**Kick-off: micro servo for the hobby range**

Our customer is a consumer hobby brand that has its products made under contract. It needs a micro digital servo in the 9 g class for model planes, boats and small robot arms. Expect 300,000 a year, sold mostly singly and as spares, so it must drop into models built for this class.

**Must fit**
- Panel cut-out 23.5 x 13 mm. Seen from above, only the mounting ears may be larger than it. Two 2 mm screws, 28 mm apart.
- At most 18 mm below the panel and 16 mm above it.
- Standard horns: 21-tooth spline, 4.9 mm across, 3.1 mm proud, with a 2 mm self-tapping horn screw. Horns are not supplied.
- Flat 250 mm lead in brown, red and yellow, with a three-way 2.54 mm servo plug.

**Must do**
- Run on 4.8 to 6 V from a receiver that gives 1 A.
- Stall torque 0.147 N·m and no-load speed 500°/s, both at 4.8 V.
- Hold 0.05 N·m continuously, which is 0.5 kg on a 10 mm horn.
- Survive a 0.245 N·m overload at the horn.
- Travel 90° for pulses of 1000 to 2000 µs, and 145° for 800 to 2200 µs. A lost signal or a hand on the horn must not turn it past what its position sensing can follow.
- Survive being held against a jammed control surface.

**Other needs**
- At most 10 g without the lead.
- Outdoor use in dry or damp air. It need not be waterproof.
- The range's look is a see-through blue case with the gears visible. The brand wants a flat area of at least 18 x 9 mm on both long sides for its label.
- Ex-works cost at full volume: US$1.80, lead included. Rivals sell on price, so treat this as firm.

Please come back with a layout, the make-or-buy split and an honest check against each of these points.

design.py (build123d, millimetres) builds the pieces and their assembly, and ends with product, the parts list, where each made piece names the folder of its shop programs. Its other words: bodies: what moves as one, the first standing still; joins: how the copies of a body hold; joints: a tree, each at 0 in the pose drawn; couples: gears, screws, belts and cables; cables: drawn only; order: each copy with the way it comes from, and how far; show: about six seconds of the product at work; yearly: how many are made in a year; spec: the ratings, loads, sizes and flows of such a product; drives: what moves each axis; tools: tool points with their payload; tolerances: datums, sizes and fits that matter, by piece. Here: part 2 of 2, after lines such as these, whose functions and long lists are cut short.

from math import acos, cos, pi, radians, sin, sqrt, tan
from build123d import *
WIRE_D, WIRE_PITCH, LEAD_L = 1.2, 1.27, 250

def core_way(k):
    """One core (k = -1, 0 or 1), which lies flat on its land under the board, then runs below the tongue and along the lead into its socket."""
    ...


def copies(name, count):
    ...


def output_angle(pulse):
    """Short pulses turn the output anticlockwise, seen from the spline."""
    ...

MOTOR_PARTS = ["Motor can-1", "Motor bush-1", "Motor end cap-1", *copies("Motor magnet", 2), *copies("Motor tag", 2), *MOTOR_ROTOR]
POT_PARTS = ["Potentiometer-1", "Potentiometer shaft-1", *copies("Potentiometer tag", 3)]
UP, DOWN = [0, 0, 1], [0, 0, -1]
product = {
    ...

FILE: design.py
    # Supply: 4.8 to 6 V from the host, 0.9 A stalled, on the red and brown cores (28 AWG, 3 A plug) to J1.
    # Logic rail: the supply less the drop of diode D1, 4.1 to 5.4 V, 4 mA, for controller U1 and the potentiometer.
    # Command: pulses of 800 to 2200 us on the yellow core, 3.3 or 5 V high, through R1 to U1, which runs the position loop; R4 holds an open lead low.
    # Motor: the bridge of MOSFETs Q1 to Q4 (3.6 A or more), each gate on its own pin of U1 with 10 us of dead time and a resistor that holds it off in a reset, to M1, the motor's two tags.
    # Position: the potentiometer's three legs in the board at RV1; the middle one takes the wiper to U1's converter,
    # and the front one, the track's anticlockwise end, is on the logic rail.
    # There is no brake and no stop button: the host cuts the supply.
    "cables": [
        {"d": WIRE_D, "finish": colour, "through": core_way(k)} for k, colour in ((-1, "#6b4636 plastic"), (0, "#dc3c32 plastic"), (1, "#eba21e plastic"))
    ],
    "order": [
        {"put": ["Middle case-1"]},
        {"put": ["Gear pin-1"], "from": UP, "travel": 8},
        {"group": "motor", "steps": [{"put": MOTOR_PARTS}, {"put": ["Motor pinion-1"], "from": UP, "travel": 5}]},
        # The motor's dotted tag goes to the back, the side of the yellow core; the other way round, the loop would run away.
        {"put": ["@motor"], "from": DOWN, "travel": 20},
        {"put": POT_PARTS, "from": DOWN, "travel": 24},
        {"put": ["First gear-1"], "from": UP, "travel": 14},
        {"put": ["Second gear-1"], "from": UP, "travel": 14},
        {"put": ["Third gear-1"], "from": UP, "travel": 14},
        # An anvil with a blade holds the potentiometer's rotor, and the output gear is pressed onto the flat until it meets the second gear.
        # Teeth and bearings then get a film of silicone grease, which isn't drawn
        {"put": ["Output gear-1"], "from": UP, "travel": 18},
        {"put": ["Top case-1"], "from": UP, "travel": 18},
        # The board comes programmed, with its lead already soldered on, and is soldered to the five pins from below.
        # The centre is then measured, and its trim written through the test pads beside them.
        {"put": ["Control board-1", "Plug-1", *copies("Plug socket", 3)], "from": DOWN, "travel": 8},
        {"put": ["Bottom cover-1"], "from": DOWN, "travel": 8},
        {"put": copies("Case screw", 4), "from": DOWN, "travel": 24},
        {"put": ["Label-1"], "from": [0, -1, 0], "travel": 6},
        {"put": ["Label-2"], "from": [0, 1, 0], "travel": 6},
    ],
    "show": [{"move": {"output": output_angle(pulse)}, "seconds": seconds} for pulse, seconds in ((800, 1.1), (2200, 1.8), (1000, 1.4), (2000, 1.2), (1500, 0.7))],
    "spec": {
        "grams": 9,
        "volts": 6,
        "watts": 5.4,
        "loads": [{"joint": "output", "newton_metres": 0.245}],  # the overload that the teeth must survive; the motor stalls at 0.183 on 6 V
    },
}
